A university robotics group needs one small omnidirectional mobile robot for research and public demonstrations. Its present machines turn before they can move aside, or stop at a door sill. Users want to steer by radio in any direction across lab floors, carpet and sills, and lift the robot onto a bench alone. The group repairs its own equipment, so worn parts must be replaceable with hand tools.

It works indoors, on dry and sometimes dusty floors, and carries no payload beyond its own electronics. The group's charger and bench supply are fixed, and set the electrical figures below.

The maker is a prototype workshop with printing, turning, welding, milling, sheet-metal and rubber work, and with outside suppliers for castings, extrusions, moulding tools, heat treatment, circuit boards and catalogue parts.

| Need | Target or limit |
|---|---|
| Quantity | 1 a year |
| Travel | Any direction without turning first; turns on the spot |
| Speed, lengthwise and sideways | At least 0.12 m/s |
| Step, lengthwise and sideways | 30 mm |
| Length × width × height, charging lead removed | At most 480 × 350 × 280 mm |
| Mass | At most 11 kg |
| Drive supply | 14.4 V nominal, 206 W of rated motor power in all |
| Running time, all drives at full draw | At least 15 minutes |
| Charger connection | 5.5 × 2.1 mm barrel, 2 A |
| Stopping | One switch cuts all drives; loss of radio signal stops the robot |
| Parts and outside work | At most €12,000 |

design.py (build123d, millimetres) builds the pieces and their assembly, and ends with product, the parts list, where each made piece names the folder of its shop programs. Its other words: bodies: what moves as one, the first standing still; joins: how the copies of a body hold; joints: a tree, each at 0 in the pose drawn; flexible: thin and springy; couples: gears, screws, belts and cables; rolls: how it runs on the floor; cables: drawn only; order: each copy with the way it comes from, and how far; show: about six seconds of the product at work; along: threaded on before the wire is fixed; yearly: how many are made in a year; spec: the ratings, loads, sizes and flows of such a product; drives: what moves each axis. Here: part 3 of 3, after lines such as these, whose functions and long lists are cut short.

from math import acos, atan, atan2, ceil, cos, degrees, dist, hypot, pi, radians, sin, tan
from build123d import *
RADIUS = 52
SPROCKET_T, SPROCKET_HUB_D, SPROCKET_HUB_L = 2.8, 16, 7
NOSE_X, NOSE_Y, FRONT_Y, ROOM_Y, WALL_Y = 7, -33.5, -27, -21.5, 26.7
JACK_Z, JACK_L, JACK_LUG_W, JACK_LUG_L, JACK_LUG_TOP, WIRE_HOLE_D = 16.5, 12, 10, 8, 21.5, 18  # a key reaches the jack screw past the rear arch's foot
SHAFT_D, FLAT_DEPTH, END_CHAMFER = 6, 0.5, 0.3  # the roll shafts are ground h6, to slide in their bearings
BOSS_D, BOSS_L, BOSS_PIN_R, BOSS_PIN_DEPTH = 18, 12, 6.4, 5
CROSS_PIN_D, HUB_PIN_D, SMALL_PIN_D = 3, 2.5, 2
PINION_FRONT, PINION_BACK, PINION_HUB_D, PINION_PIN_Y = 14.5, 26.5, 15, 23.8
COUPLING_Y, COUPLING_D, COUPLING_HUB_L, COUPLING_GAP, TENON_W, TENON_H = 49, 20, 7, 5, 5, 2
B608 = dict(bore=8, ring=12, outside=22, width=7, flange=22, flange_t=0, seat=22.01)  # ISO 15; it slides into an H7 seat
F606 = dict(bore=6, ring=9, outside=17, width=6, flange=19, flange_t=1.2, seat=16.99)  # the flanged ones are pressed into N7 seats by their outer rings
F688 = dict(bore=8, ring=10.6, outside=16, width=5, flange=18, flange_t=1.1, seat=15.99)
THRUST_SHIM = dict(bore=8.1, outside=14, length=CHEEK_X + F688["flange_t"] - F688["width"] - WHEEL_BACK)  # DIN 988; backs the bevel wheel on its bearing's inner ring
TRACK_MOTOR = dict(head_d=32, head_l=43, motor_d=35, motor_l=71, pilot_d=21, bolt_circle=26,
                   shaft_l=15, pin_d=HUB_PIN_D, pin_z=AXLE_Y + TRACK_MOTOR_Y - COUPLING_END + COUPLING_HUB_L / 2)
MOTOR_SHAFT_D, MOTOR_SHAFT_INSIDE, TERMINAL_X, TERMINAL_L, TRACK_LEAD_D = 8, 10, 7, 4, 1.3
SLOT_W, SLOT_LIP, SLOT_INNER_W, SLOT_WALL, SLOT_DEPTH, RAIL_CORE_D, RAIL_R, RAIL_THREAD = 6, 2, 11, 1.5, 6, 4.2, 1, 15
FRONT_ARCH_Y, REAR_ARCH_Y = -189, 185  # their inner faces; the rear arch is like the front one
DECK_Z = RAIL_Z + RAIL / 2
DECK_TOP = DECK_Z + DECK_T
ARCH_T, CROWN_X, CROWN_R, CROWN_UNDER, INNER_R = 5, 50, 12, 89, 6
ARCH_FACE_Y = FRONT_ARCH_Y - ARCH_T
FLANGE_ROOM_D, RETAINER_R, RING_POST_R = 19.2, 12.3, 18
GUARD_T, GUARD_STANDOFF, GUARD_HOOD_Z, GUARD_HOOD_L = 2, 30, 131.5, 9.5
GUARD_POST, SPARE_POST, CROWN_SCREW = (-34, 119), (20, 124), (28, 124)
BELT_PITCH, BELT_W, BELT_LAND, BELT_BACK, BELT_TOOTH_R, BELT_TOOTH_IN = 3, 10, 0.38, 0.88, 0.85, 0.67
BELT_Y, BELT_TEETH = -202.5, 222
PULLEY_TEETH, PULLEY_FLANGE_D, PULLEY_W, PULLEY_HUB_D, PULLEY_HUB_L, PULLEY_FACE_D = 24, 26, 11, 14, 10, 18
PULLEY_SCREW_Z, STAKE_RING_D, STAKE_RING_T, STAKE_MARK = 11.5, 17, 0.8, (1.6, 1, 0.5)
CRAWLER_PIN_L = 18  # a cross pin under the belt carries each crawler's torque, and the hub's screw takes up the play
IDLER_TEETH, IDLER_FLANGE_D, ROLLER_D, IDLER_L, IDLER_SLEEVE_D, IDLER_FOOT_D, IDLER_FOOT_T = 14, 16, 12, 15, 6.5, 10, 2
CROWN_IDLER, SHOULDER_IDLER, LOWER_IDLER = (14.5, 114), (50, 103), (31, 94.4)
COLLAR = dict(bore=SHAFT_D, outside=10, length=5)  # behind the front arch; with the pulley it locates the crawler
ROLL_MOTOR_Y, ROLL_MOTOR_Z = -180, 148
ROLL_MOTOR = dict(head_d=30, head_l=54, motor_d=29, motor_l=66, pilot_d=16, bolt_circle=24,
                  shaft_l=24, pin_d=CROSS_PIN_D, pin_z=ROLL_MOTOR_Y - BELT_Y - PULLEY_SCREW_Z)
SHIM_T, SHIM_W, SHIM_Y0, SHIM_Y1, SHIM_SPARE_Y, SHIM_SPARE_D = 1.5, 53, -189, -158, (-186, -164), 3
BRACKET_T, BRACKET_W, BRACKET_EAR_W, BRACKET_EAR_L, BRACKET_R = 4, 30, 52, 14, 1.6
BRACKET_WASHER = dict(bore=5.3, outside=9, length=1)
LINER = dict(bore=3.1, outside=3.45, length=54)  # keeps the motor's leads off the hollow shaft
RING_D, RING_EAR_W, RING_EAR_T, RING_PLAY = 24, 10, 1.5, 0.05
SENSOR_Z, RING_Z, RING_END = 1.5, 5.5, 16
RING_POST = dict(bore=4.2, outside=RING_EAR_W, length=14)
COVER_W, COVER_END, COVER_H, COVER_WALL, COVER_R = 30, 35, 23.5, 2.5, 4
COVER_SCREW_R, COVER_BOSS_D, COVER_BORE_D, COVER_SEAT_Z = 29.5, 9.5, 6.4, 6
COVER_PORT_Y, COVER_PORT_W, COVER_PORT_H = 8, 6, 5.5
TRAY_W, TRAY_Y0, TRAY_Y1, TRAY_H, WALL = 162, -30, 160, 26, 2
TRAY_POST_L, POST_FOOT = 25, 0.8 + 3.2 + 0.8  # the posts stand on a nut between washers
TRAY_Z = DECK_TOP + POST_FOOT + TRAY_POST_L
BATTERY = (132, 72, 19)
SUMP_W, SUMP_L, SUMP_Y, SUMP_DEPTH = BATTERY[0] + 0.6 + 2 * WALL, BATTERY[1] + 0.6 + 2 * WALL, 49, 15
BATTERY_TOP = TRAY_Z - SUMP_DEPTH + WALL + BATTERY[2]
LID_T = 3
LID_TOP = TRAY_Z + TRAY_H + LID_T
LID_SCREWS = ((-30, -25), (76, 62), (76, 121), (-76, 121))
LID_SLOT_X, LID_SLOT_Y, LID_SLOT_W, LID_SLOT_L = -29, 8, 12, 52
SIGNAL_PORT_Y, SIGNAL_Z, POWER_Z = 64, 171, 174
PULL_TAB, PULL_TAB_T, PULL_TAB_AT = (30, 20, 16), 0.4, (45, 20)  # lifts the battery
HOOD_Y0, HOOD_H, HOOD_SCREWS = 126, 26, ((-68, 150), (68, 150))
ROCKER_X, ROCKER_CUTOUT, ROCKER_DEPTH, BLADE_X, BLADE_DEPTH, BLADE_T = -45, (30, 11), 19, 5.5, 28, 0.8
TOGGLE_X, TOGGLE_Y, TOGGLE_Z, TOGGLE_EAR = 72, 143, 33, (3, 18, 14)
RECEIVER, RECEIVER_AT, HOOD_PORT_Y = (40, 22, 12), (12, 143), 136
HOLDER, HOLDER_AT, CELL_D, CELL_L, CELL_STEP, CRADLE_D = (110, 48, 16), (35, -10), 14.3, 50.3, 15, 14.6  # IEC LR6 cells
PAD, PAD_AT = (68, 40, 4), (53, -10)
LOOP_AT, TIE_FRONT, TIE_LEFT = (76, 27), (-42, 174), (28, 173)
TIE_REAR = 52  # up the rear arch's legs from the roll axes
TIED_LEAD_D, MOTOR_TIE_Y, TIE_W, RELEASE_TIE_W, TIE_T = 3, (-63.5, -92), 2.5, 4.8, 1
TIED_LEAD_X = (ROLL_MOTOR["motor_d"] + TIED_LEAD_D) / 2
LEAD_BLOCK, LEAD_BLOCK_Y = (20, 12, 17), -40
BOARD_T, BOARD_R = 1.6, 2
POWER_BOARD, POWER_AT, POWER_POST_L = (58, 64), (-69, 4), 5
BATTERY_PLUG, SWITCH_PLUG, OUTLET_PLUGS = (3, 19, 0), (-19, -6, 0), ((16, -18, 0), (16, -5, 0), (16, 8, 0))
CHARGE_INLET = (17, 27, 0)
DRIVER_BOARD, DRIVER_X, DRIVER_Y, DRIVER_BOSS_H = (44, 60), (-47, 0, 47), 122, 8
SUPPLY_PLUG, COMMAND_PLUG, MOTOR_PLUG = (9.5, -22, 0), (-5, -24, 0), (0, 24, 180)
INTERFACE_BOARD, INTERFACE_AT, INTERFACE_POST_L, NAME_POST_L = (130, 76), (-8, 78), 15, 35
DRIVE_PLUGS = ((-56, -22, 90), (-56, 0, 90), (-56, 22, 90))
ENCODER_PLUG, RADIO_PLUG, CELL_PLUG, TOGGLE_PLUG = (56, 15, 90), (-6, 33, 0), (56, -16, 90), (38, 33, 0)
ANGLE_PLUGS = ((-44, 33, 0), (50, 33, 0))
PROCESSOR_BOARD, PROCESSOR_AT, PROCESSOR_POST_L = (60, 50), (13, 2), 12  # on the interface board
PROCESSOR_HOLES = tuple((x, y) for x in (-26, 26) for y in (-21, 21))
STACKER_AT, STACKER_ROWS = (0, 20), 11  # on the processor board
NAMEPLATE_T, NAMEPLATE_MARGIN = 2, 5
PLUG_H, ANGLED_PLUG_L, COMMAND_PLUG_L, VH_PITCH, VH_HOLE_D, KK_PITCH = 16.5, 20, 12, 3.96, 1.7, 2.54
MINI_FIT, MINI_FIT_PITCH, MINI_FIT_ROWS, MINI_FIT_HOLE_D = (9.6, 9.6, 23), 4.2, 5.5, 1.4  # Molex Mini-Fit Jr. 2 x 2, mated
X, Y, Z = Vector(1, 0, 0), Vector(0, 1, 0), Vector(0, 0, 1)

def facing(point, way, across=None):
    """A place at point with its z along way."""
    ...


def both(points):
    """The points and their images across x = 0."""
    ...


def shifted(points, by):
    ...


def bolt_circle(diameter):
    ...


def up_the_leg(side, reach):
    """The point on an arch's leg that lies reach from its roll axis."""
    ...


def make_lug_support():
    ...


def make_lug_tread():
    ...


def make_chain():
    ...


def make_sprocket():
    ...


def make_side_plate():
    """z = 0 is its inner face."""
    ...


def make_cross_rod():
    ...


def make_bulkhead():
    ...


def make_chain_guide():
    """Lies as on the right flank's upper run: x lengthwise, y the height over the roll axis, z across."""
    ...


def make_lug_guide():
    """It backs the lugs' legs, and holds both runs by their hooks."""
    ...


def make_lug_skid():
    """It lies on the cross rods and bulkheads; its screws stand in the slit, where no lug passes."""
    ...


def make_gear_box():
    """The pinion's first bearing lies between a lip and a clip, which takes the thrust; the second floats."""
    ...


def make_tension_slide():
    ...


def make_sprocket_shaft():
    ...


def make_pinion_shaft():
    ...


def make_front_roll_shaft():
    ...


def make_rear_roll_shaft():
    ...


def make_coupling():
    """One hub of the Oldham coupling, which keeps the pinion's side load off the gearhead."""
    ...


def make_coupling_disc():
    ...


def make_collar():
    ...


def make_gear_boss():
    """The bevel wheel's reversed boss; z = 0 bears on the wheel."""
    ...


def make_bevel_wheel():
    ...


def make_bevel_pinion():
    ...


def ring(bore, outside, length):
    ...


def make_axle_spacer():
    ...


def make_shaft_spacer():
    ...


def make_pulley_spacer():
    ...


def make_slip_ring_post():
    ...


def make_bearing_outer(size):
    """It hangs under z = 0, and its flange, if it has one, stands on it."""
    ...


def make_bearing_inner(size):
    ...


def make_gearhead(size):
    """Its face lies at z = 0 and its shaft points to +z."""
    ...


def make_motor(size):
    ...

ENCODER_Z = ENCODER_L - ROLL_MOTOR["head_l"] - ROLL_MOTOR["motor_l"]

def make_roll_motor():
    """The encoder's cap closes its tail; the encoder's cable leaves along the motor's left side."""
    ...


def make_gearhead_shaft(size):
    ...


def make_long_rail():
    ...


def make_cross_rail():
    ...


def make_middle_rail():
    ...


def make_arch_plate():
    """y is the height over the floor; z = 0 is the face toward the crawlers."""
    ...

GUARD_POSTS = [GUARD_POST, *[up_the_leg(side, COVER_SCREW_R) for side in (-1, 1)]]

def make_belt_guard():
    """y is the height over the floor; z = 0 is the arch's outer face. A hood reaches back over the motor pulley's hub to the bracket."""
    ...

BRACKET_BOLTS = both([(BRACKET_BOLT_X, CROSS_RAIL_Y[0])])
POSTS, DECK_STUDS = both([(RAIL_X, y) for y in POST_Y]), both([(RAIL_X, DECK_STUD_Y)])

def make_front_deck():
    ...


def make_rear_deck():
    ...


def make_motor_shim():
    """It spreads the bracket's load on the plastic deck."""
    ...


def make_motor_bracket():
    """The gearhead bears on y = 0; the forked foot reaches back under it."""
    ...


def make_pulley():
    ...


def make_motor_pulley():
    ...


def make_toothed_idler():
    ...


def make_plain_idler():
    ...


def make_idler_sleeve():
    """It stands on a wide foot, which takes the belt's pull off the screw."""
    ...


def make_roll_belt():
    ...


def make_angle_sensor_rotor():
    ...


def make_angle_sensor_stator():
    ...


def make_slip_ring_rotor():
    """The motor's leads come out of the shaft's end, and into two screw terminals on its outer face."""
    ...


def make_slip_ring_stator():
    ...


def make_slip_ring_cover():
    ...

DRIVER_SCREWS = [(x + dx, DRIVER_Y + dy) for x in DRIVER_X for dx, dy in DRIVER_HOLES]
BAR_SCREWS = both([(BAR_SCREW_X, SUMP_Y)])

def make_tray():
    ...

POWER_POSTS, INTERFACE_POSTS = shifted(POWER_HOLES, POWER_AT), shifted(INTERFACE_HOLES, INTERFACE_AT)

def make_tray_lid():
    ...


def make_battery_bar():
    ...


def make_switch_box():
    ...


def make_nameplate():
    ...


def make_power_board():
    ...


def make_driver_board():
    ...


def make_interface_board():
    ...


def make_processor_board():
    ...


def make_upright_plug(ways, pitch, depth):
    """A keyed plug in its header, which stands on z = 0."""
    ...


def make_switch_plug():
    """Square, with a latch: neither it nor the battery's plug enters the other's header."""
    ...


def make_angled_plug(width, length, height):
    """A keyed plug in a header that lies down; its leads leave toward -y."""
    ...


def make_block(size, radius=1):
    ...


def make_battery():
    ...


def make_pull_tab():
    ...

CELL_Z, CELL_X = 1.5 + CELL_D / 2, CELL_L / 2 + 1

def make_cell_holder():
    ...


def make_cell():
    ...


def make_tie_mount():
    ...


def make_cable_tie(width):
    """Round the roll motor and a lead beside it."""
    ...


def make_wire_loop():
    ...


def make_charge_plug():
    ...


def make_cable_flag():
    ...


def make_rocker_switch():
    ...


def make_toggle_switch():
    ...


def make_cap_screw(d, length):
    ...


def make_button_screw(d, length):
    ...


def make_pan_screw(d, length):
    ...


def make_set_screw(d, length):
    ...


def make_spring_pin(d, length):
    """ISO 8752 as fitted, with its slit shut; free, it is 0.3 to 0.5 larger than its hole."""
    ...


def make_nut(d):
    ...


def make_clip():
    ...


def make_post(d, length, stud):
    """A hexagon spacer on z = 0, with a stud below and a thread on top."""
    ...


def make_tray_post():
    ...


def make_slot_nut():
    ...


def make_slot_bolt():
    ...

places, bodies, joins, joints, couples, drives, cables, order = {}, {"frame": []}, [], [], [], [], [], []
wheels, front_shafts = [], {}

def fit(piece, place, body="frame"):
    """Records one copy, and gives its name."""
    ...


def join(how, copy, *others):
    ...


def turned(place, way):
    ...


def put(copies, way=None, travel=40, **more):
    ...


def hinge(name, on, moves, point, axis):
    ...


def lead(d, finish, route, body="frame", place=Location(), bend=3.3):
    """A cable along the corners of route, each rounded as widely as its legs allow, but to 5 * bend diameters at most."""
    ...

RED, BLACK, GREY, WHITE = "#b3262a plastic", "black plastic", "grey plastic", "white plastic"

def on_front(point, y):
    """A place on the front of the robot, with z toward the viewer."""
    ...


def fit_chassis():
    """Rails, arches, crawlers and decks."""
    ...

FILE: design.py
def fit_roll_drive(crawlers):
    """Gearmotor, pulleys, idlers, belt and guard at the front; angle sensors and slip rings under their covers at the rear."""
    shim, bracket = fit("Motor shim", Pos(Z=DECK_TOP)), fit("Motor bracket", Pos(0, ROLL_MOTOR_Y, DECK_TOP + SHIM_T))
    face = on_front((0, ROLL_MOTOR_Z), ROLL_MOTOR_Y)
    gearmotor = [fit("Roll gearhead", face), fit("Roll motor", face), fit("Roll gearhead shaft", face, "roll motor shaft")]
    screws = [fit("Cap screw M3x8", face * Pos(x, y, BRACKET_T)) for x, y in bolt_circle(ROLL_MOTOR["bolt_circle"])]
    hub = facing((0, BELT_Y, ROLL_MOTOR_Z), Y, -X)
    motor_pulley, pin = fit("Motor pulley", hub, "roll motor shaft"), fit("Pulley pin", hub * facing((0, -PULLEY_HUB_D / 2, PULLEY_SCREW_Z), Y), "roll motor shaft")
    join("press", pin, motor_pulley, gearmotor[2])
    seats = [Pos(x, y, DECK_TOP + SHIM_T + BRACKET_T) for x, y in BRACKET_BOLTS]
    order.extend([put(shim, Z), {"group": "roll gearmotor", "steps": [put(bracket), put(gearmotor, Y), put(screws, -Y), put(motor_pulley, -Y), put(pin, Z)]},
                  put("@roll gearmotor", Z), put([fit("Bracket washer", seat) for seat in seats], Z),
                  put([fit("Nut M5", seat * Pos(Z=BRACKET_WASHER["length"]) * Rot(Z=90)) for seat in seats], Z)])
    for kind, y, way in zip(("Release tie", "Cable tie"), MOTOR_TIE_Y, (-Y, Y)):  # the charging lead lies on the motor's right, the encoder's cable on its left
        tie = fit(kind, facing((0, y, ROLL_MOTOR_Z), way, X * -way.Y))
        join("tie", tie, gearmotor[1])
        order.append(put(tie, in_place="tied"))
    hinge("roll motor", "frame", "roll motor shaft", face.position, Y)

    pulleys = {}
    for side, at in crawlers.items():
        body, hub = f"{side} crawler", at * on_front((0, 0), BELT_Y)
        spacer = fit("Pulley spacer", at * on_front((0, 0), FRONT_ARCH_Y - F606["width"]), body)
        pulleys[side] = fit("Pulley", hub, body)
        screws = [fit("Cap screw M4x6", hub * facing((0, SHAFT_D / 2 - FLAT_DEPTH + 6, PULLEY_SCREW_Z), Y), body),
                  fit("Set screw M3x3", at * Pos(0, FRONT_ARCH_Y + COLLAR["length"] / 2, SHAFT_D / 2 + 3), body)]
        pin = fit("Crawler pin", hub * facing((0, -CRAWLER_PIN_L / 2, 0), Y), body)
        join("press", pin, pulleys[side], front_shafts[side])
        order.extend([put(spacer, -Y), put(pulleys[side], -Y), put(pin, turned(at, Z), 25), put(screws, turned(at, Z), 10)])

        # Each sensor's zero is stored once, with the slit upright; it tells the processor which run is on the floor
        hand, y = at.position.X / abs(at.position.X), REAR_ARCH_Y + ARCH_T
        rotor, stator = at * facing((0, y, 0), Y), facing((at.position.X, y, RADIUS), Y, Vector(-hand, 0, 1))
        post = stator * Pos(RING_POST_R, 0, RING_Z + RING_EAR_T)
        order.extend([*[put([fit(f"{unit} stator", stator), fit(f"{unit} rotor", rotor, body)], Y) for unit in ("Angle sensor", "Slip ring")],
                      put(fit("Slip ring post", post), Y), put(fit("Button screw M4x25", post * Pos(Z=RING_POST["length"])), Y),
                      put(fit("Slip ring cover", stator), Y), put(fit("Button screw M3x10", stator * Pos(COVER_SCREW_R, 0, COVER_SEAT_Z)), Y)])

    belt = fit("Roll belt", on_front((0, 0), BELT_Y))
    couples.append({"follows": "roll motor", "drive": "left roll", "between": [motor_pulley, pulleys["left"]], "belt": belt})
    couples.append({"follows": "right roll", "drive": "left roll", "between": [pulleys["right"], pulleys["left"]], "belt": belt})
    drives.append({"joint": "left roll", "by": [gearmotor[0], gearmotor[2]], "rated": 3, "peak": 4.5, "speed": 170})  # for both crawlers together; the driver allows no more
    for where, kind, point in (("crown", "Plain", CROWN_IDLER), ("shoulder", "Toothed", SHOULDER_IDLER), ("lower", "Plain", LOWER_IDLER)):
        if where == "lower":  # the belt goes on slack, before the idlers that tension it
            order.append(put(belt, in_place="wound"))
        for side, centre in zip(crawlers, both([point])):
            name, seat = f"{side} {where} idler", on_front(centre, ARCH_FACE_Y)
            sleeve, roller = fit(f"{kind} idler sleeve", seat), fit(f"{kind} idler", on_front(centre, BELT_Y), name)
            order.append(put([sleeve, roller], -Y))
            if where != "lower":
                order.append(put(fit("Button screw M4x20", seat * Pos(Z=IDLER_L)), -Y))
            else:
                behind = facing((centre[0], FRONT_ARCH_Y, centre[1]), Y)
                order.extend([put(fit("Button screw M4x25", seat * Pos(Z=IDLER_L)), -Y), put(fit("Washer M4", behind), Y, 10), put(fit("Nut M4", behind * Pos(Z=0.8)), Y, 10)])
            hinge(name, "frame", name, seat.position, Y)
            couples.append({"follows": name, "drive": "left roll", "between": [roller, pulleys["left"]], "belt": belt, "crossed": kind == "Plain"})
    posts = [on_front(point, ARCH_FACE_Y) for point in GUARD_POSTS]
    order.extend([put([*[fit("Guard post", p) for p in posts], fit("Spare post", on_front(SPARE_POST, ARCH_FACE_Y))], -Y),
                  put(fit("Belt guard", on_front((0, 0), ARCH_FACE_Y)), -Y),
                  put([fit("Pan screw M3x8", p * Pos(Z=GUARD_STANDOFF + GUARD_T)) for p in posts], -Y)])


def fit_board(piece, place, plugs):
    """A board with its plugs, as a group to be put in from above."""
    board = fit(piece, place)
    copies = [fit(kind, place * Pos(x, y, BOARD_T) * Rot(Z=turn)) for kind, (x, y, turn) in plugs]
    join("solder", board, *copies)
    return board, copies, [{"group": board, "steps": [put(board), put(copies, Z)]}, put(f"@{board}", Z)]


POWER_TOP = LID_TOP + POWER_POST_L + BOARD_T
INTERFACE_TOP = LID_TOP + INTERFACE_POST_L + BOARD_T
CHARGE_PLUG_AT, CHARGE_PLUG_WAY = Vector(190, 66, 10), Vector(1, 5, 0).normalized()
HANGING_SPAN = Vector(164, -8, 74), Vector(168, 14, 20)  # of the charging lead, beside the right crawler


def fit_electrics():
    """Tray with battery and drivers; lid with power board, cells, controller and switches."""
    tray = fit("Tray", Pos(Z=TRAY_Z))
    foot = ("Set screw M4x20", DECK_Z - SLOT_LIP - 2.5 + 20), ("Washer M4", DECK_TOP), ("Nut M4", DECK_TOP + 0.8), ("Washer M4", DECK_TOP + POST_FOOT - 0.8), ("Tray post", DECK_TOP + POST_FOOT)
    for points, stack in ((DECK_STUDS, foot[:3]), (POSTS, foot)):
        order.extend(put([fit(piece, Pos(x, y, z)) for x, y in points], Z) for piece, z in stack)
    battery, tab = fit("Battery", Pos(0, SUMP_Y, BATTERY_TOP - BATTERY[2])), fit("Pull tab", Pos(*PULL_TAB_AT, BATTERY_TOP))
    join("glue", tab, battery)
    order.extend([put(tray, Z),
                  put([fit("Button screw M4x8", Pos(x, y, TRAY_Z + WALL)) for x, y in POSTS], Z),
                  put(battery, Z, 60), put(tab, Z), put(fit("Battery bar", Pos(0, SUMP_Y, BATTERY_TOP)), Z),
                  put([fit("Tapping screw", Pos(x, y, BATTERY_TOP + LID_T)) for x, y in BAR_SCREWS], Z)])
    for x in DRIVER_X:
        plugs = [("Driver plug", SUPPLY_PLUG), ("Driver plug", MOTOR_PLUG), ("Command plug", COMMAND_PLUG)]
        order.extend(fit_board("Driver board", Pos(x, DRIVER_Y, TRAY_Z + DRIVER_BOSS_H), plugs)[2])
    order.append(put([fit("Tapping screw", Pos(x, y, TRAY_Z + DRIVER_BOSS_H + BOARD_T)) for x, y in DRIVER_SCREWS], Z))
    for place, way in ((on_front(TIE_FRONT, TRAY_Y0), -Y), (facing((-TRAY_W / 2, *TIE_LEFT), -X), -X)):
        mount = fit("Tie mount", place)
        join("glue", mount, tray)
        order.append(put(mount, way))

    lid = fit("Tray lid", Pos(Z=LID_TOP - LID_T))
    steps = [put(lid), put([fit("Short post", Pos(x, y, LID_TOP)) for x, y in POWER_POSTS] + [fit("Board post", Pos(x, y, LID_TOP)) for x, y in INTERFACE_POSTS], Z),
             put([fit("Nut M3", facing((x, y, LID_TOP - LID_T), -Z)) for x, y in POWER_POSTS + INTERFACE_POSTS], -Z)]
    plugs = [("Main plug", BATTERY_PLUG), ("Switch plug", SWITCH_PLUG), *[("Power plug", p) for p in OUTLET_PLUGS], ("Small plug", CHARGE_INLET)]
    steps += fit_board("Power board", Pos(*POWER_AT, POWER_TOP - BOARD_T), plugs)[2]
    steps.append(put([fit("Pan screw M3x5", Pos(x, y, POWER_TOP)) for x, y in POWER_POSTS], Z))

    plugs = [*[("Signal plug", p) for p in (*DRIVE_PLUGS, ENCODER_PLUG, RADIO_PLUG)], ("Small plug", CELL_PLUG), ("Small plug", TOGGLE_PLUG),
             *[("Sensor plug", p) for p in ANGLE_PLUGS], ("Board stacker", (*shifted([STACKER_AT], PROCESSOR_AT)[0], 0))]
    lower = Pos(*INTERFACE_AT, INTERFACE_TOP - BOARD_T)
    _, copies, (group, put_in) = fit_board("Interface board", lower, plugs)
    upper = lower * Pos(*PROCESSOR_AT, BOARD_T + PROCESSOR_POST_L)
    processor = fit("Processor board", upper)
    join("solder", processor, copies[-1])  # the stacker's upper half, which pulls off the lower
    group["steps"] += [put([fit("Stack post", upper * Pos(x, y, -PROCESSOR_POST_L)) for x, y in PROCESSOR_HOLES], Z),
                       put([fit("Nut M3", upper * facing((x, y, -PROCESSOR_POST_L - BOARD_T), -Z)) for x, y in PROCESSOR_HOLES], -Z),
                       put(processor, Z), put([fit("Pan screw M3x8", upper * Pos(x, y, BOARD_T)) for x, y in PROCESSOR_HOLES], Z)]
    top = INTERFACE_TOP + NAME_POST_L
    steps += [group, put_in, put([fit("Name post", Pos(x, y, INTERFACE_TOP)) for x, y in INTERFACE_POSTS], Z), put(fit("Nameplate", Pos(Z=top)), Z),
              put([fit("Pan screw M3x8", Pos(x, y, top + NAMEPLATE_T)) for x, y in INTERFACE_POSTS], Z)]

    receiver, loop, pad = fit("Receiver", Pos(*RECEIVER_AT, LID_TOP)), fit("Wire loop", Pos(*LOOP_AT, LID_TOP)), fit("Holder pad", Pos(*PAD_AT, LID_TOP))
    base = Pos(*HOLDER_AT, LID_TOP + PAD[2])
    holder = fit("Cell holder", base)
    cells = [fit("Cell", base * facing((x - way * CELL_L / 2, row * CELL_STEP, CELL_Z), X * way)) for row, way in ((-1, 1), (0, -1), (1, 1)) for x in (-CELL_X, CELL_X)]
    box = fit("Switch box", Pos(Z=LID_TOP))
    rocker = fit("Main switch", facing((ROCKER_X, TRAY_Y1, LID_TOP + HOOD_H / 2), Y))
    ear = facing((TOGGLE_X, TOGGLE_Y, LID_TOP + TOGGLE_Z), X)
    toggle = fit("Logic switch", ear)
    join("glue", lid, receiver, loop, pad)
    join("glue", holder, pad)
    join("snap", holder, *cells)
    join("snap", rocker, box)
    steps += [put([receiver, loop, pad], Z), put(holder, Z), put(cells, Z), put(box, Z), put(rocker, Y), put(toggle, -X), put(fit("Switch nut", ear), X),
              put([fit("Tapping screw", facing((x, y, LID_TOP - LID_T), -Z)) for x, y in HOOD_SCREWS], -Z)]
    order.extend([{"group": "lid", "steps": steps}, put("@lid", Z), put([fit("Tapping screw", Pos(x, y, LID_TOP)) for x, y in LID_SCREWS], Z),
                  put(fit("Charge plug", facing(CHARGE_PLUG_AT, CHARGE_PLUG_WAY, Z)), Z)])

def lay_harness():
    plug_top = POWER_TOP + PLUG_H
    pair = ((-1, RED), (1, BLACK))

    # Battery and main switch to the power board. Each lead forks into two AWG 16 tails at its plug, one a contact
    (x, y), (sx, sy) = shifted([BATTERY_PLUG[:2], SWITCH_PLUG[:2]], POWER_AT)
    for k, colour in pair:
        slot = LID_SLOT_X - 2.5 * k
        lead(2.8, colour, [(slot, y + 5, BATTERY_TOP), (slot, y + 5, 224 - 2 * k), (x + k * VH_PITCH, y, 224 - 2 * k), (x + k * VH_PITCH, y, plug_top)])
        start, side, row, z = sy - k * MINI_FIT_ROWS / 2, -86 + 1.5 * k, HOOD_PORT_Y - 1.5 * k, LID_TOP + HOOD_H / 2
        under_first_blade = [(-75, row, z), (-60, row, z - 6), (ROCKER_X - BLADE_X + 2, row, z - 6)] * (k > 0)
        lead(2.8, RED, [(sx, start, POWER_TOP + MINI_FIT[2]), (sx, start, 230 + 2 * k), (side, 24, 230 + 2 * k), (side, 56, z), (side - 10, 100, z), (side - 10, row, z),
                        (-TRAY_W / 2, row, z), *under_first_blade, (ROCKER_X + k * BLADE_X - BLADE_T / 2, row, z - 1 - k)])

    # Power board to the drivers, through the lid's slot; commands from the interface board, down the left side
    for n, (outlet, driver, plug) in enumerate(zip(OUTLET_PLUGS[::-1], DRIVER_X, DRIVE_PLUGS[::-1])):
        (x, y), mouth = shifted([outlet[:2]], POWER_AT)[0], DRIVER_Y + SUPPLY_PLUG[1] - ANGLED_PLUG_L
        for k, colour in pair:
            start, slot, end = x + k * VH_PITCH / 2, LID_SLOT_X - 2.5 * k, driver + SUPPLY_PLUG[0] + k * VH_PITCH / 2
            lead(2.2, colour, [(start, y, plug_top), (start, y, 221 - 2 * k), (slot, y, 221 - 2 * k), (slot, y, LID_TOP), (slot, y, POWER_Z), (end, 62, POWER_Z), (end, mouth, POWER_Z)])
        (x, y), port, end = shifted([plug[:2]], INTERFACE_AT)[0], SIGNAL_PORT_Y + 6 - 6 * n, driver + COMMAND_PLUG[0]
        lead(3, GREY, [(x, y, INTERFACE_TOP + PLUG_H), (x, y, 232), (-99, y, 232), (-99, port, SIGNAL_Z), (-TRAY_W / 2 - 3, port, SIGNAL_Z),
                       (end, port, SIGNAL_Z), (end, DRIVER_Y + COMMAND_PLUG[1] - COMMAND_PLUG_L, SIGNAL_Z)])

    # Outer drivers down the rear arch to the slip rings, and the angle sensors' cables beside them up to the interface board
    mouth, arch_y, top = DRIVER_Y + MOTOR_PLUG[1] + ANGLED_PLUG_L, REAR_ARCH_Y + ARCH_T, INTERFACE_TOP + PLUG_H

    def down_the_leg(hand, row, port, height):
        """Through the tie mount, row off its middle; through the cover's end, port off its middle; past the post, and into a stator at that height."""
        way = [(90, row, 9), (TIE_REAR + 15, row, 3.4), (TIE_REAR - 6, row, 3.4), (COVER_END + 3, port, 3.4), (COVER_SCREW_R - 3, port, 3.4),
               (RING_POST_R - 2, port, height), (RING_D / 2 * sin(acos(port / (RING_D / 2))), port, height)]
        return [(up_the_leg(hand, reach)[0] + hand * off * cos(pi / 4), arch_y + out, up_the_leg(hand, reach)[1] + off * sin(pi / 4)) for reach, off, out in way]

    for hand, plug in zip((-1, 1), ANGLE_PLUGS):
        for k, colour in pair:
            x = DRIVER_X[hand + 1] - k * VH_PITCH / 2
            lead(2.2, colour, [(x, mouth, POWER_Z), (x, 186, POWER_Z), (x - 5 * hand, arch_y + 12, 140), *down_the_leg(hand, 1.4 + 1.2 * k, COVER_PORT_Y + 1.2 * k, (RING_Z + RING_END) / 2 + 1.5 * k)])
        x, y = shifted([plug[:2]], INTERFACE_AT)[0]
        lead(2.5, GREY, [(x, y, top), (x, y, 233), (x, 172, 233), (hand * 32, arch_y + 9, 145), *down_the_leg(hand, -2.4, -COVER_PORT_Y, (SENSOR_Z + RING_Z) / 2)])

    # The middle driver along the deck, over the tie mount and through the lead block to the roll motor
    motor_tail = ROLL_MOTOR_Y + ROLL_MOTOR["head_l"] + ROLL_MOTOR["motor_l"]
    for k, colour in pair:
        x, (tie_x, tie_z), tie_y = -k * VH_PITCH / 2, TIE_FRONT, TRAY_Y0 - 3.4
        lead(1.6, colour, [(x, mouth, POWER_Z), (x, 176, POWER_Z), (-58 + k, 176, 138), (-58 + k, 0, 135), (-54 + k, tie_y, 140), (-52 + k, tie_y, tie_z - k), (-32 - k, tie_y, tie_z - k),
                           (-26 - k, LEAD_BLOCK_Y - k, 133), (-LEAD_BLOCK[0] / 2, LEAD_BLOCK_Y - k, 133)])
        x = k * TERMINAL_X
        lead(1.6, colour, [(x, LEAD_BLOCK_Y, DECK_Z + LEAD_BLOCK[2]), (x, LEAD_BLOCK_Y, ROLL_MOTOR_Z), (x, motor_tail + TERMINAL_L, ROLL_MOTOR_Z)])

    # Encoder, receiver, cells and logic switch to the interface board
    (ex, ey), (rx, ry), (cx, cy), (tx, ty) = shifted([p[:2] for p in (ENCODER_PLUG, RADIO_PLUG, CELL_PLUG, TOGGLE_PLUG)], INTERFACE_AT)
    along_motor = [(-TIED_LEAD_X, y, ROLL_MOTOR_Z) for y in (ROLL_MOTOR_Y - ENCODER_Z + 1, MOTOR_TIE_Y[1] - 3, -112)]
    lead(TIED_LEAD_D, BLACK, [*along_motor, (-16, -118, 170), (8, -104, 170), (52, -47, 152), (105, 14, 138),
                              (120, 80, 146), (104, ey, 190), (92, ey, 233), (ex, ey, 233), (ex, ey, top)])
    x, z = RECEIVER_AT[0], LID_TOP + RECEIVER[2] / 2
    lead(2.5, GREY, [(x, RECEIVER_AT[1] - RECEIVER[1] / 2, z), (x, 121, z), (x, 121, 231), (rx, ry, 231), (rx, ry, top)])
    end, z = HOLDER_AT[0] + HOLDER[0] / 2, LID_TOP + PAD[2] + CELL_Z
    for k, colour in ((-1, RED), (1, WHITE)):
        y = LOOP_AT[1] + k
        lead(1.4, colour, [(end, HOLDER_AT[1] + k * CELL_STEP, z), (101 - 2 * k, HOLDER_AT[1] + k * CELL_STEP, z), (101 - 2 * k, y, 212), (64, y, 212), (62, 55, 229), (cx, cy + k * KK_PITCH / 2, 229), (cx, cy + k * KK_PITCH / 2, top)])
        y, z_toggle = TOGGLE_Y + 2.3 + 2.3 * k, LID_TOP + TOGGLE_Z
        lead(1.4, RED, [(TOGGLE_X - 18.1, y, z_toggle), (42 - 2 * k, y, z_toggle), (tx - k * KK_PITCH / 2, 124, 229), (tx - k * KK_PITCH / 2, ty, 229), (tx - k * KK_PITCH / 2, ty, top)])

    # The charging lead hangs over the right crawler. A diode keeps its plug dead; for driving it is pulled off the power board
    x, y = shifted([CHARGE_INLET[:2]], POWER_AT)[0]
    along_motor = [(TIED_LEAD_X, tied, ROLL_MOTOR_Z) for tied in (-46, MOTOR_TIE_Y[0] + 2.5, MOTOR_TIE_Y[0] - 2.5, -96)]
    lead(TIED_LEAD_D, BLACK, [(x, y, plug_top), (x, y, 231), (-46, -30, 226), (-24, -46, 190), *along_motor,
                              (57, -52, 140), (90, -22, 123), (128, -10, 110), *HANGING_SPAN, (183, 31, 10), CHARGE_PLUG_AT])
    down = HANGING_SPAN[1] - HANGING_SPAN[0]
    order.append(put(fit("Cable flag", facing(HANGING_SPAN[0] + down * 0.4, down, down.cross(Vector(-3, 2, 0)))), in_place="wound"))


fit_roll_drive(fit_chassis())
fit_electrics()
lay_harness()


def copies(piece, shape):
    return [place * shape for place in places[piece]]


if __name__ == "__main__":
    assembly = Compound(children=[
        *copies("Lug support", make_lug_support()),  # Lug support
        *copies("Lug tread", make_lug_tread()),  # Lug tread
        *copies("Side plate", make_side_plate()),  # Side plate
        *copies("Cross rod", make_cross_rod()),  # Cross rod
        *copies("Bulkhead", make_bulkhead()),  # Bulkhead
        *copies("Chain guide", make_chain_guide()),  # Chain guide
        *copies("Lug guide", make_lug_guide()),  # Lug guide
        *copies("Lug skid", make_lug_skid()),  # Lug skid
        *copies("Gear box", make_gear_box()),  # Gear box
        *copies("Tension slide", make_tension_slide()),  # Tension slide
        *copies("Sprocket shaft", make_sprocket_shaft()),  # Sprocket shaft
        *copies("Pinion shaft", make_pinion_shaft()),  # Pinion shaft
        *copies("Front roll shaft", make_front_roll_shaft()),  # Front roll shaft
        *copies("Rear roll shaft", make_rear_roll_shaft()),  # Rear roll shaft
        *copies("Gear boss", make_gear_boss()),  # Gear boss
        *copies("Axle spacer", make_axle_spacer()),  # Axle spacer
        *copies("Shaft spacer", make_shaft_spacer()),  # Shaft spacer
        *copies("Pulley spacer", make_pulley_spacer()),  # Pulley spacer
        *copies("Slip ring post", make_slip_ring_post()),  # Slip ring post
        *copies("Slip ring cover", make_slip_ring_cover()),  # Slip ring cover
        *copies("Long rail", make_long_rail()),  # Long rail
        *copies("Cross rail", make_cross_rail()),  # Cross rail
        *copies("Middle rail", make_middle_rail()),  # Middle rail
        *copies("Arch plate", make_arch_plate()),  # Arch plate
        *copies("Belt guard", make_belt_guard()),  # Belt guard
        *copies("Front deck", make_front_deck()),  # Front deck
        *copies("Rear deck", make_rear_deck()),  # Rear deck
        *copies("Motor shim", make_motor_shim()),  # Motor shim
        *copies("Motor bracket", make_motor_bracket()),  # Motor bracket
        *copies("Tray", make_tray()),  # Tray
        *copies("Tray lid", make_tray_lid()),  # Tray lid
        *copies("Battery bar", make_battery_bar()),  # Battery bar
        *copies("Switch box", make_switch_box()),  # Switch box
        *copies("Nameplate", make_nameplate()),  # Nameplate
        *copies("Power board", make_power_board()),  # Power board
        *copies("Driver board", make_driver_board()),  # Driver board
        *copies("Interface board", make_interface_board()),  # Interface board
        *copies("Processor board", make_processor_board()),  # Processor board
        *copies("Chain", make_chain()),  # Chain
        *copies("Sprocket", make_sprocket()),  # Sprocket
        *copies("Bevel wheel", make_bevel_wheel()),  # Bevel wheel
        *copies("Bevel pinion", make_bevel_pinion()),  # Bevel pinion
        *copies("Thrust shim", ring(**THRUST_SHIM)),  # Thrust shim
        *copies("Coupling", make_coupling()),  # Coupling
        *copies("Coupling disc", make_coupling_disc()),  # Coupling disc
        *copies("Shaft collar", make_collar()),  # Shaft collar
        *copies("Axle bearing outer", make_bearing_outer(F688)),  # Axle bearing outer
        *copies("Axle bearing inner", make_bearing_inner(F688)),  # Axle bearing inner
        *copies("Shaft bearing outer", make_bearing_outer(F606)),  # Shaft bearing outer
        *copies("Shaft bearing inner", make_bearing_inner(F606)),  # Shaft bearing inner
        *copies("Pinion bearing outer", make_bearing_outer(B608)),  # Pinion bearing outer
        *copies("Pinion bearing inner", make_bearing_inner(B608)),  # Pinion bearing inner
        *copies("Track gearhead", make_gearhead(TRACK_MOTOR)),  # Track gearhead
        *copies("Track motor", make_motor(TRACK_MOTOR)),  # Track motor
        *copies("Track gearhead shaft", make_gearhead_shaft(TRACK_MOTOR)),  # Track gearhead shaft
        *copies("Roll gearhead", make_gearhead(ROLL_MOTOR)),  # Roll gearhead
        *copies("Roll motor", make_roll_motor()),  # Roll motor
        *copies("Roll gearhead shaft", make_gearhead_shaft(ROLL_MOTOR)),  # Roll gearhead shaft
        *copies("Pulley", make_pulley()),  # Pulley
        *copies("Motor pulley", make_motor_pulley()),  # Motor pulley
        *copies("Toothed idler", make_toothed_idler()),  # Toothed idler
        *copies("Toothed idler sleeve", make_idler_sleeve()),  # Toothed idler sleeve
        *copies("Plain idler", make_plain_idler()),  # Plain idler
        *copies("Plain idler sleeve", make_idler_sleeve()),  # Plain idler sleeve
        *copies("Roll belt", make_roll_belt()),  # Roll belt
        *copies("Slip ring rotor", make_slip_ring_rotor()),  # Slip ring rotor
        *copies("Slip ring stator", make_slip_ring_stator()),  # Slip ring stator
        *copies("Angle sensor rotor", make_angle_sensor_rotor()),  # Angle sensor rotor
        *copies("Angle sensor stator", make_angle_sensor_stator()),  # Angle sensor stator
        *copies("Battery", make_battery()),  # Battery
        *copies("Pull tab", make_pull_tab()),  # Pull tab
        *copies("Cell holder", make_cell_holder()),  # Cell holder
        *copies("Cell", make_cell()),  # Cell
        *copies("Holder pad", make_block(PAD)),  # Holder pad
        *copies("Receiver", make_block(RECEIVER, 2)),  # Receiver
        *copies("Main switch", make_rocker_switch()),  # Main switch
        *copies("Logic switch", make_toggle_switch()),  # Logic switch
        *copies("Switch nut", make_nut(6)),  # Switch nut
        *copies("Main plug", make_upright_plug(4, VH_PITCH, 8.5)),  # Main plug
        *copies("Switch plug", make_switch_plug()),  # Switch plug
        *copies("Power plug", make_upright_plug(2, VH_PITCH, 8.5)),  # Power plug
        *copies("Signal plug", make_upright_plug(6, KK_PITCH, 6)),  # Signal plug
        *copies("Small plug", make_upright_plug(2, KK_PITCH, 6)),  # Small plug
        *copies("Sensor plug", make_upright_plug(3, KK_PITCH, 6)),  # Sensor plug
        *copies("Driver plug", make_angled_plug(8, ANGLED_PLUG_L, 9)),  # Driver plug
        *copies("Command plug", make_angled_plug(17.4, COMMAND_PLUG_L, 7)),  # Command plug
        *copies("Board stacker", make_block((STACKER_ROWS * KK_PITCH, 2 * KK_PITCH, PROCESSOR_POST_L), 0.3)),  # Board stacker
        *copies("Charge plug", make_charge_plug()),  # Charge plug
        *copies("Lead block", make_block(LEAD_BLOCK)),  # Lead block
        *copies("Lead bush", ring(WIRE_HOLE_D - 2, WIRE_HOLE_D - 0.05, JACK_LUG_L)),  # Lead bush
        *copies("Shaft liner", ring(**LINER)),  # Shaft liner
        *copies("Tie mount", make_tie_mount()),  # Tie mount
        *copies("Cable tie", make_cable_tie(TIE_W)),  # Cable tie
        *copies("Release tie", make_cable_tie(RELEASE_TIE_W)),  # Release tie
        *copies("Cable flag", make_cable_flag()),  # Cable flag
        *copies("Wire loop", make_wire_loop()),  # Wire loop
        *copies("Tray post", make_tray_post()),  # Tray post
        *copies("Guard post", make_post(3, GUARD_STANDOFF, 5)),  # Guard post
        *copies("Spare post", make_post(3, 10, 5)),  # Spare post
        *copies("Short post", make_post(3, POWER_POST_L, 6)),  # Short post
        *copies("Board post", make_post(3, INTERFACE_POST_L, 6)),  # Board post
        *copies("Stack post", make_post(3, PROCESSOR_POST_L, 6)),  # Stack post
        *copies("Name post", make_post(3, NAME_POST_L, 6)),  # Name post
        *copies("Slot nut", make_slot_nut()),  # Slot nut
        *copies("Slot bolt", make_slot_bolt()),  # Slot bolt
        *copies("Lug screw", make_button_screw(3, 4)),  # Lug screw
        *copies("Guide screw", make_button_screw(3, 12)),  # Guide screw
        *copies("Jack screw", make_set_screw(4, JACK_L)),  # Jack screw
        *copies("Tapping screw", make_pan_screw(2.9, 9.5)),  # Tapping screw
        *copies("Sprocket pin", make_spring_pin(CROSS_PIN_D, SPROCKET_HUB_D)),  # Sprocket pin
        *copies("Boss cross pin", make_spring_pin(CROSS_PIN_D, BOSS_D)),  # Boss cross pin
        *copies("Boss dowel", make_spring_pin(HUB_PIN_D, 8)),  # Boss dowel
        *copies("Pinion pin", make_spring_pin(HUB_PIN_D, PINION_HUB_D - 1)),  # Pinion pin
        *copies("Coupling pin", make_spring_pin(HUB_PIN_D, COUPLING_D)),  # Coupling pin
        *copies("Pulley pin", make_spring_pin(CROSS_PIN_D, PULLEY_HUB_D)),  # Pulley pin
        *copies("Crawler pin", make_spring_pin(HUB_PIN_D, CRAWLER_PIN_L)),  # Crawler pin
        *copies("Root pin", make_spring_pin(SMALL_PIN_D, 2 * NOSE_X)),  # Root pin
        *copies("Clip", make_clip()),  # Clip
        *copies("Washer M3", ring(3.2, 7, 0.5)),  # Washer M3
        *copies("Washer M4", ring(4.3, 9, 0.8)),  # Washer M4
        *copies("Bracket washer", ring(**BRACKET_WASHER)),  # Bracket washer
        *copies("Nut M3", make_nut(3)),  # Nut M3
        *copies("Nut M4", make_nut(4)),  # Nut M4
        *copies("Nut M5", make_nut(5)),  # Nut M5
        *copies("Button screw M3x10", make_button_screw(3, 10)),  # Button screw M3x10
        *copies("Button screw M4x8", make_button_screw(4, 8)),  # Button screw M4x8
        *copies("Button screw M4x20", make_button_screw(4, 20)),  # Button screw M4x20
        *copies("Button screw M4x25", make_button_screw(4, 25)),  # Button screw M4x25
        *copies("Button screw M5x35", make_button_screw(5, 35)),  # Button screw M5x35
        *copies("Cap screw M3x8", make_cap_screw(3, 8)),  # Cap screw M3x8
        *copies("Cap screw M3x12", make_cap_screw(3, 12)),  # Cap screw M3x12
        *copies("Cap screw M4x6", make_cap_screw(4, 6)),  # Cap screw M4x6
        *copies("Cap screw M4x10", make_cap_screw(4, 10)),  # Cap screw M4x10
        *copies("Cap screw M5x25", make_cap_screw(5, 25)),  # Cap screw M5x25
        *copies("Pan screw M3x4", make_pan_screw(3, 4)),  # Pan screw M3x4
        *copies("Pan screw M3x5", make_pan_screw(3, 5)),  # Pan screw M3x5
        *copies("Pan screw M3x8", make_pan_screw(3, 8)),  # Pan screw M3x8
        *copies("Pan screw M4x10", make_pan_screw(4, 10)),  # Pan screw M4x10
        *copies("Set screw M3x3", make_set_screw(3, 3)),  # Set screw M3x3
        *copies("Set screw M4x5", make_set_screw(4, 5)),  # Set screw M4x5
        *copies("Set screw M4x20", make_set_screw(4, 20)),  # Set screw M4x20
    ])


def made(piece, material, finish):
    return {piece: {"folder": piece.lower().replace(" ", "_"), "material": material, "finish": finish}}


def bought(name, material, finish, grams, threads=()):
    return {"bought": name, "material": material, "finish": finish, "grams": grams} | ({"threads": list(threads)} if threads else {})


def thread(d, start, end, male=False):
    return {"male": male, "d": d, "pitch": {3: 0.5, 4: 0.7, 5: 0.8, 6: 0.75}[d], "from": list(start), "to": list(end)}


def gearhead_threads(size):
    return [thread(3, (x, y, 0), (x, y, -6)) for x, y in bolt_circle(size["bolt_circle"])]


def post(d, length, stud):
    threads = [thread(d, (0, 0, 0), (0, 0, -stud), male=True), thread(d, (0, 0, length), (0, 0, length - min(length - 1, 8)))]
    return bought(f"hexagon spacer M{d} x {length}, male-female, nickel-plated", "brass C360", "#b8b2a0 paint", round(0.06 * d * length, 1), threads)


TRACK_GEARMOTOR = "geared DC motor 15 V 90 W, 35 mm, with 32 mm gearhead 66:1, 8 mm shaft with pin hole"
ROLL_GEARMOTOR = "geared DC motor 15 V 26 W, 29 mm, with encoder and 30 mm gearhead 246:1, 8 mm shaft with pin hole"
SLIP_RING = "through-bore slip ring, 2 circuits of 10 A, for a 6 mm shaft with flat, screw terminals on the rotor"
ANGLE_SENSOR = "hollow-shaft magnetic angle sensor, 360 degrees absolute, 5 V 0.05 W, for a 6 mm shaft with flat"
STEEL, SPRING, NYLON = ("steel C45", "steel"), ("spring steel", "blackened steel"), ("PA6", "#ece7d6 plastic")

# Supply rails
#   Drives, 14.4 V (16.8 charged), 14.4 A with all three at their limit: battery > power board (15 A fuse) > main switch > power board (soft start, 4 A of inrush;
#     8, 3 and 8 A fuses) > three driver boards. Braking motors feed the battery through a diode past the switch; without the battery a suppressor takes their energy.
#   Logic, 5 V, 0.2 A: six AA cells > logic switch > regulator on the interface board > processor board, receiver, encoder, angle sensors.
#   Charging, 2 A: barrel plug > power board (3 A fuse, blocking diode) > battery.
# Loads
#   Left and right track motor, held to 6.3 A (4.5 N m) by their drivers: outer driver boards > leads down the rear arch > slip ring > hollow shaft.
#   Roll motor, held to 1.8 A (4.5 N m): middle driver board > red and black leads along the deck. Its encoder: black cable to the interface board.
#   Left and right angle sensor: grey cables up the rear arch to the interface board.
#   Drivers' commands and limit signals: three grey cables from the interface board. Receiver: grey cable to the interface board.
#   Stop: the main switch cuts all three drives; with the logic off, the drivers' inputs are pulled low and the motors are braked.
#   The tracks' sense for each roll angle and the stop on a lost radio signal are the work of the processor's firmware, which is not written here.
product = {
    "name": "Omni-Crawler",
    "yearly": 1,
    "pieces": {
        **made("Lug support", "stainless steel 304", "stainless steel"),
        **made("Lug tread", "rubber NBR", "#2a2b2d rubber"),
        **made("Side plate", "aluminium 6061-T6", "aluminium"),
        **made("Cross rod", "aluminium 6061-T6", "aluminium"),
        **made("Bulkhead", "aluminium 6061-T6", "aluminium"),
        **made("Chain guide", "HDPE", "white plastic"),  # UHMWPE
        **made("Lug guide", "HDPE", "white plastic"),  # UHMWPE
        **made("Lug skid", "HDPE", "light grey plastic"),  # UHMWPE
        **made("Gear box", "aluminium 6061-T6", "aluminium"),
        **made("Tension slide", "aluminium 6061-T6", "aluminium"),
        **made("Sprocket shaft", "alloy steel 42CrMo4", "steel"),
        **made("Pinion shaft", "alloy steel 42CrMo4", "steel"),
        **made("Front roll shaft", "stainless steel 304", "stainless steel"),  # hard-drawn bar, proof stress 600 MPa or more
        **made("Rear roll shaft", "stainless steel 304", "stainless steel"),
        **made("Gear boss", "stainless steel 303", "stainless steel"),
        **made("Axle spacer", "brass C360", "brass"),
        **made("Shaft spacer", "brass C360", "brass"),
        **made("Pulley spacer", "brass C360", "brass"),
        **made("Slip ring post", "brass C360", "brass"),
        **made("Slip ring cover", "PA12", "black plastic"),
        **made("Long rail", "aluminium 6063-T6", "aluminium"),
        **made("Cross rail", "aluminium 6063-T6", "aluminium"),
        **made("Middle rail", "aluminium 6063-T6", "aluminium"),
        **made("Arch plate", "aluminium 6061-T6", "aluminium"),
        **made("Belt guard", "PA12", "black plastic"),
        **made("Front deck", "acetal (POM)", "white plastic"),
        **made("Rear deck", "acetal (POM)", "white plastic"),
        **made("Motor shim", "stainless steel 304", "stainless steel"),
        **made("Motor bracket", "aluminium 6061-T6", "dark grey anodised aluminium"),
        **made("Tray", "PA12", "black plastic"),
        **made("Tray lid", "ABS", "black plastic"),
        **made("Battery bar", "ABS", "black plastic"),
        **made("Switch box", "PA12", "black plastic"),
        **made("Nameplate", "acrylic", "#d8d8d4 plastic"),
        **made("Power board", "FR4", "green"),
        **made("Driver board", "FR4", "green"),
        **made("Interface board", "FR4", "green"),
        **made("Processor board", "FR4", "green"),
        "Chain": bought("roller chain ANSI 25, 110 links with connecting link, K1 attachment on every outer link, one of a pair matched in length", "steel C45", "blackened steel", 122),
        "Sprocket": bought("sprocket ANSI 25, 30 teeth, bore 8, with pin hole", *STEEL, 50),
        "Bevel wheel": bought("bevel gear module 1.25, 32 teeth, hardened, hubless, with dowel holes", *STEEL, 37),
        "Bevel pinion": bought("bevel gear module 1.25, 16 teeth, hardened, bore 8, with pin hole", *STEEL, 15),
        "Thrust shim": bought("shim ring DIN 988 8 x 14 x 0.5", *SPRING, 0.4),
        "Coupling": bought("Oldham coupling hub 20 mm, 7 N m, bore 8, with pin hole", "stainless steel 303", "stainless steel", 15),
        "Coupling disc": bought("Oldham coupling disc 20 mm, 7 N m", "phosphor bronze", "brass", 8),
        "Shaft collar": bought("shaft collar 6 x 10 x 5", *STEEL, 1.8, [thread(3, (0, COLLAR["outside"] / 2, COLLAR["length"] / 2), (0, SHAFT_D / 2, COLLAR["length"] / 2))]),
        "Axle bearing outer": bought("flanged ball bearing F688ZZ C3 8 x 16 x 5", "bearing steel 100Cr6", "steel", 3.2),
        "Axle bearing inner": bought("flanged ball bearing F688ZZ C3 8 x 16 x 5", "bearing steel 100Cr6", "steel", 1.3),
        "Shaft bearing outer": bought("flanged ball bearing F606ZZ C4 6 x 17 x 6", "bearing steel 100Cr6", "steel", 4.9),
        "Shaft bearing inner": bought("flanged ball bearing F606ZZ C4 6 x 17 x 6", "bearing steel 100Cr6", "steel", 1.6),
        "Pinion bearing outer": bought("ball bearing 608ZZ 8 x 22 x 7", "bearing steel 100Cr6", "steel", 8.6),
        "Pinion bearing inner": bought("ball bearing 608ZZ 8 x 22 x 7", "bearing steel 100Cr6", "steel", 3.4),
        "Track gearhead": bought(TRACK_GEARMOTOR, *STEEL, 187, gearhead_threads(TRACK_MOTOR)),
        "Track motor": bought(TRACK_GEARMOTOR, *STEEL, 340),
        "Track gearhead shaft": bought(TRACK_GEARMOTOR, *STEEL, 9),
        "Roll gearhead": bought(ROLL_GEARMOTOR, "stainless steel 304", "stainless steel", 200, gearhead_threads(ROLL_MOTOR)),
        "Roll motor": bought(ROLL_GEARMOTOR, "steel C45", "black paint", 170),
        "Roll gearhead shaft": bought(ROLL_GEARMOTOR, *STEEL, 13),
        "Pulley": bought("timing pulley 3GT, 24 teeth, for 10 mm belt, bore 6, with pin hole", "aluminium 6061-T6", "aluminium", 17, [thread(4, (0, PULLEY_HUB_D / 2, PULLEY_SCREW_Z), (0, SHAFT_D / 2, PULLEY_SCREW_Z))]),
        "Motor pulley": bought("timing pulley 3GT, 24 teeth, for 10 mm belt, bore 8, with pin hole", "aluminium 6061-T6", "aluminium", 16),
        "Toothed idler": bought("idler pulley 3GT, 14 teeth, on ball bearings, bore 4", "aluminium 6061-T6", "aluminium", 4),
        "Toothed idler sleeve": bought("idler pulley 3GT, 14 teeth, on ball bearings, bore 4", *STEEL, 2),
        "Plain idler": bought("idler roller 12 x 12, on needle bearings, bore 4", *STEEL, 4),
        "Plain idler sleeve": bought("idler roller 12 x 12, on needle bearings, bore 4", *STEEL, 2),
        "Roll belt": bought(f"timing belt 3GT {BELT_TEETH * BELT_PITCH}, 10 wide, high-torque grade (PowerGrip GT3)", "rubber CR", "black rubber", 13),
        "Slip ring rotor": bought(SLIP_RING, "PBT-GF30", "dark green plastic", 7),
        "Slip ring stator": bought(SLIP_RING, "PBT-GF30", "black plastic", 8),
        "Angle sensor rotor": bought(ANGLE_SENSOR, "PBT-GF30", "black plastic", 1),
        "Angle sensor stator": bought(ANGLE_SENSOR, "aluminium 6061-T6", "aluminium", 5),
        "Battery": bought("lithium-ion battery pack 14.4 V 5 Ah 20 A, with protection board and thermistor", "PVC", "black plastic", 390),
        "Pull tab": bought("self-adhesive pull tab 30 x 36", "PET", "red plastic", 0.6) | {"flexible": True},
        "Cell holder": bought("battery holder 6 x AA, with spring contacts and leads", "ABS", "black plastic", 22),
        "Cell": {"bought": "CELL AA", "finish": "#cdbb6e paint"},
        "Holder pad": bought("self-adhesive foam mounting pad 68 x 40 x 4", "foam", "grey plastic", 3),
        "Receiver": bought("radio control receiver, 3 channels, 5 V 0.1 W", "ABS", "black plastic", 10),
        "Main switch": bought("rocker switch 24 V DC 20 A, snap-in, for a 30 x 11 cut-out", "PA6", "black plastic", 9),
        "Logic switch": bought("miniature toggle switch 30 V 3 A, bush M6 x 0.75", "brass C360", "chrome", 4, [thread(6, (0, 0, -3), (0, 0, 5), male=True)]),
        "Switch nut": bought("panel nut M6 x 0.75", "brass C360", "chrome", 0.5, [thread(6, (0, 0, 0), (0, 0, 2))]),
        "Main plug": bought("connector JST VH 4-way, header and plug, two 10 A contacts a pole", *NYLON, 2.5),
        "Switch plug": bought("connector Molex Mini-Fit Jr. 2 x 2, header and plug, two 9 A contacts a pole", *NYLON, 2.6),
        "Power plug": bought("connector JST VH 2-way 10 A, header and plug", *NYLON, 1.3),
        "Signal plug": bought("connector Molex KK 254 6-way, header and plug", *NYLON, 1.5),
        "Small plug": bought("connector Molex KK 254 2-way, header and plug", *NYLON, 0.6),
        "Sensor plug": bought("connector Molex KK 254 3-way, header and plug", *NYLON, 0.8),
        "Driver plug": bought("connector JST VH 2-way 10 A, side-entry header and plug", *NYLON, 1.4),
        "Command plug": bought("connector JST XH 6-way, side-entry header and plug", *NYLON, 1.3),
        "Board stacker": bought("board stacking connector 2 x 11, 2.54 pitch, header and socket", "PBT-GF30", "black plastic", 3),
        "Charge plug": bought("DC barrel plug 5.5 x 2.1 on the charging lead", "PVC", "black plastic", 5),
        "Lead block": bought("self-adhesive terminal block, 2-way 10 A", "PA6", "light grey plastic", 5),
        "Lead bush": bought("insulating cable bush 16 x 18 x 8", *NYLON, 0.5),
        "Shaft liner": bought("insulating cable sleeve, bore 3.1, cut to 54", "PVC", "clear", 0.1),
        "Tie mount": bought("self-adhesive cable tie mount 19 x 19", *NYLON, 1),
        "Cable tie": bought("cable tie 2.5 x 140", "PA6", "black plastic", 0.3) | {"flexible": True},
        "Release tie": bought("releasable cable tie 4.8 x 200", "PA6", "black plastic", 1) | {"flexible": True},
        "Cable flag": bought("self-adhesive cable flag 9 wide", "PVC", "#3f8fe0 plastic", 0.2) | {"flexible": True},
        "Wire loop": bought("self-adhesive wire saddle 18 x 34", *NYLON, 2),
        "Tray post": bought(f"hexagon spacer M4 x {TRAY_POST_L}, tapped through, nickel-plated", "brass C360", "#b8b2a0 paint", 4, [thread(4, (0, 0, 0), (0, 0, TRAY_POST_L))]),
        "Guard post": post(3, GUARD_STANDOFF, 5),
        "Spare post": post(3, 10, 5),
        "Short post": post(3, POWER_POST_L, 6),
        "Board post": post(3, INTERFACE_POST_L, 6),
        "Stack post": post(3, PROCESSOR_POST_L, 6),
        "Name post": post(3, NAME_POST_L, 6),
        "Slot nut": bought("T-slot nut M4 for 6 mm slots", "mild steel S235", "zinc steel", 2, [thread(4, (0, 0, 1.8), (0, 0, -2.5))]),
        "Slot bolt": bought("T-slot bolt M5 x 30 for 6 mm slots", "mild steel S235", "zinc steel", 6, [thread(5, (0, 0, 2), (0, 0, 30), male=True)]),
        "Lug screw": {"bought": "ISO7380 M3x4"},
        "Guide screw": {"bought": "ISO7380 M3x12"},
        "Jack screw": {"bought": "ISO4026 M4x12"},
        "Tapping screw": {"bought": "TAPPING 2.9x9.5"},
        "Sprocket pin": bought("spring pin ISO 8752 3 x 16", *SPRING, 0.5),
        "Boss cross pin": bought("spring pin ISO 8752 3 x 18", *SPRING, 0.6),
        "Boss dowel": bought("spring pin ISO 8752 2.5 x 8", *SPRING, 0.2),
        "Pinion pin": bought("spring pin ISO 8752 2.5 x 14", *SPRING, 0.3),
        "Coupling pin": bought("spring pin ISO 8752 2.5 x 20", *SPRING, 0.5),
        "Pulley pin": bought("spring pin ISO 8752 3 x 14", *SPRING, 0.5),
        "Crawler pin": bought("spring pin ISO 8752 2.5 x 18", *SPRING, 0.4),
        "Root pin": bought("spring pin ISO 8752 2 x 14", *SPRING, 0.2),
        "Clip": bought("retaining ring DIN 472 22 x 1", *SPRING, 1) | {"flexible": True},
        "Bracket washer": bought("washer ISO 7092 5", "mild steel S235", "zinc steel", 0.3),
        **{f"Washer {size}": {"bought": f"ISO7089 {size}"} for size in ("M3", "M4")},
        **{f"Nut {size}": {"bought": f"ISO4032 {size}"} for size in ("M3", "M4", "M5")},
        **{f"Button screw {size}": {"bought": f"ISO7380 {size}", "finish": "stainless steel"} for size in ("M3x10", "M4x8", "M4x20", "M4x25", "M5x35")},
        **{f"Cap screw {size}": {"bought": f"ISO4762 {size}", "finish": "stainless steel"} for size in ("M3x12", "M4x6", "M4x10", "M5x25")},
        "Cap screw M3x8": {"bought": "ISO4762 M3x8", "finish": "blackened steel"},
        **{f"Pan screw {size}": {"bought": f"ISO7045 {size}", "finish": "zinc steel"} for size in ("M3x4", "M3x5", "M3x8", "M4x10")},
        **{f"Set screw {size}": {"bought": f"ISO4026 {size}"} for size in ("M3x3", "M4x5", "M4x20")},
    },
    "bodies": bodies,
    "joins": joins,
    "joints": joints,
    "couples": couples,
    "drives": drives,
    "rolls": {"along": [1, 0, 0], "wheels": wheels, "driven_by": "left roll"},
    "cables": cables,
    "order": order,  # screws in the crawlers and the roll drive take medium thread locker, bevel gears and coupling grease; the tie mounts' ties are left out
    "show": [
        {"move": {"left roll": 300}, "seconds": 2.2},
        {"move": {"left roll": 70, "left track": 480, "right track": -480}, "seconds": 1.8},
        {"move": {"left roll": -130, "left track": 960, "right track": 0}, "seconds": 1.6},
        {"move": {"left roll": 0}, "seconds": 1},
    ],
    "spec": {"grams": 9500, "volts": 14.4, "watts": 206},
}
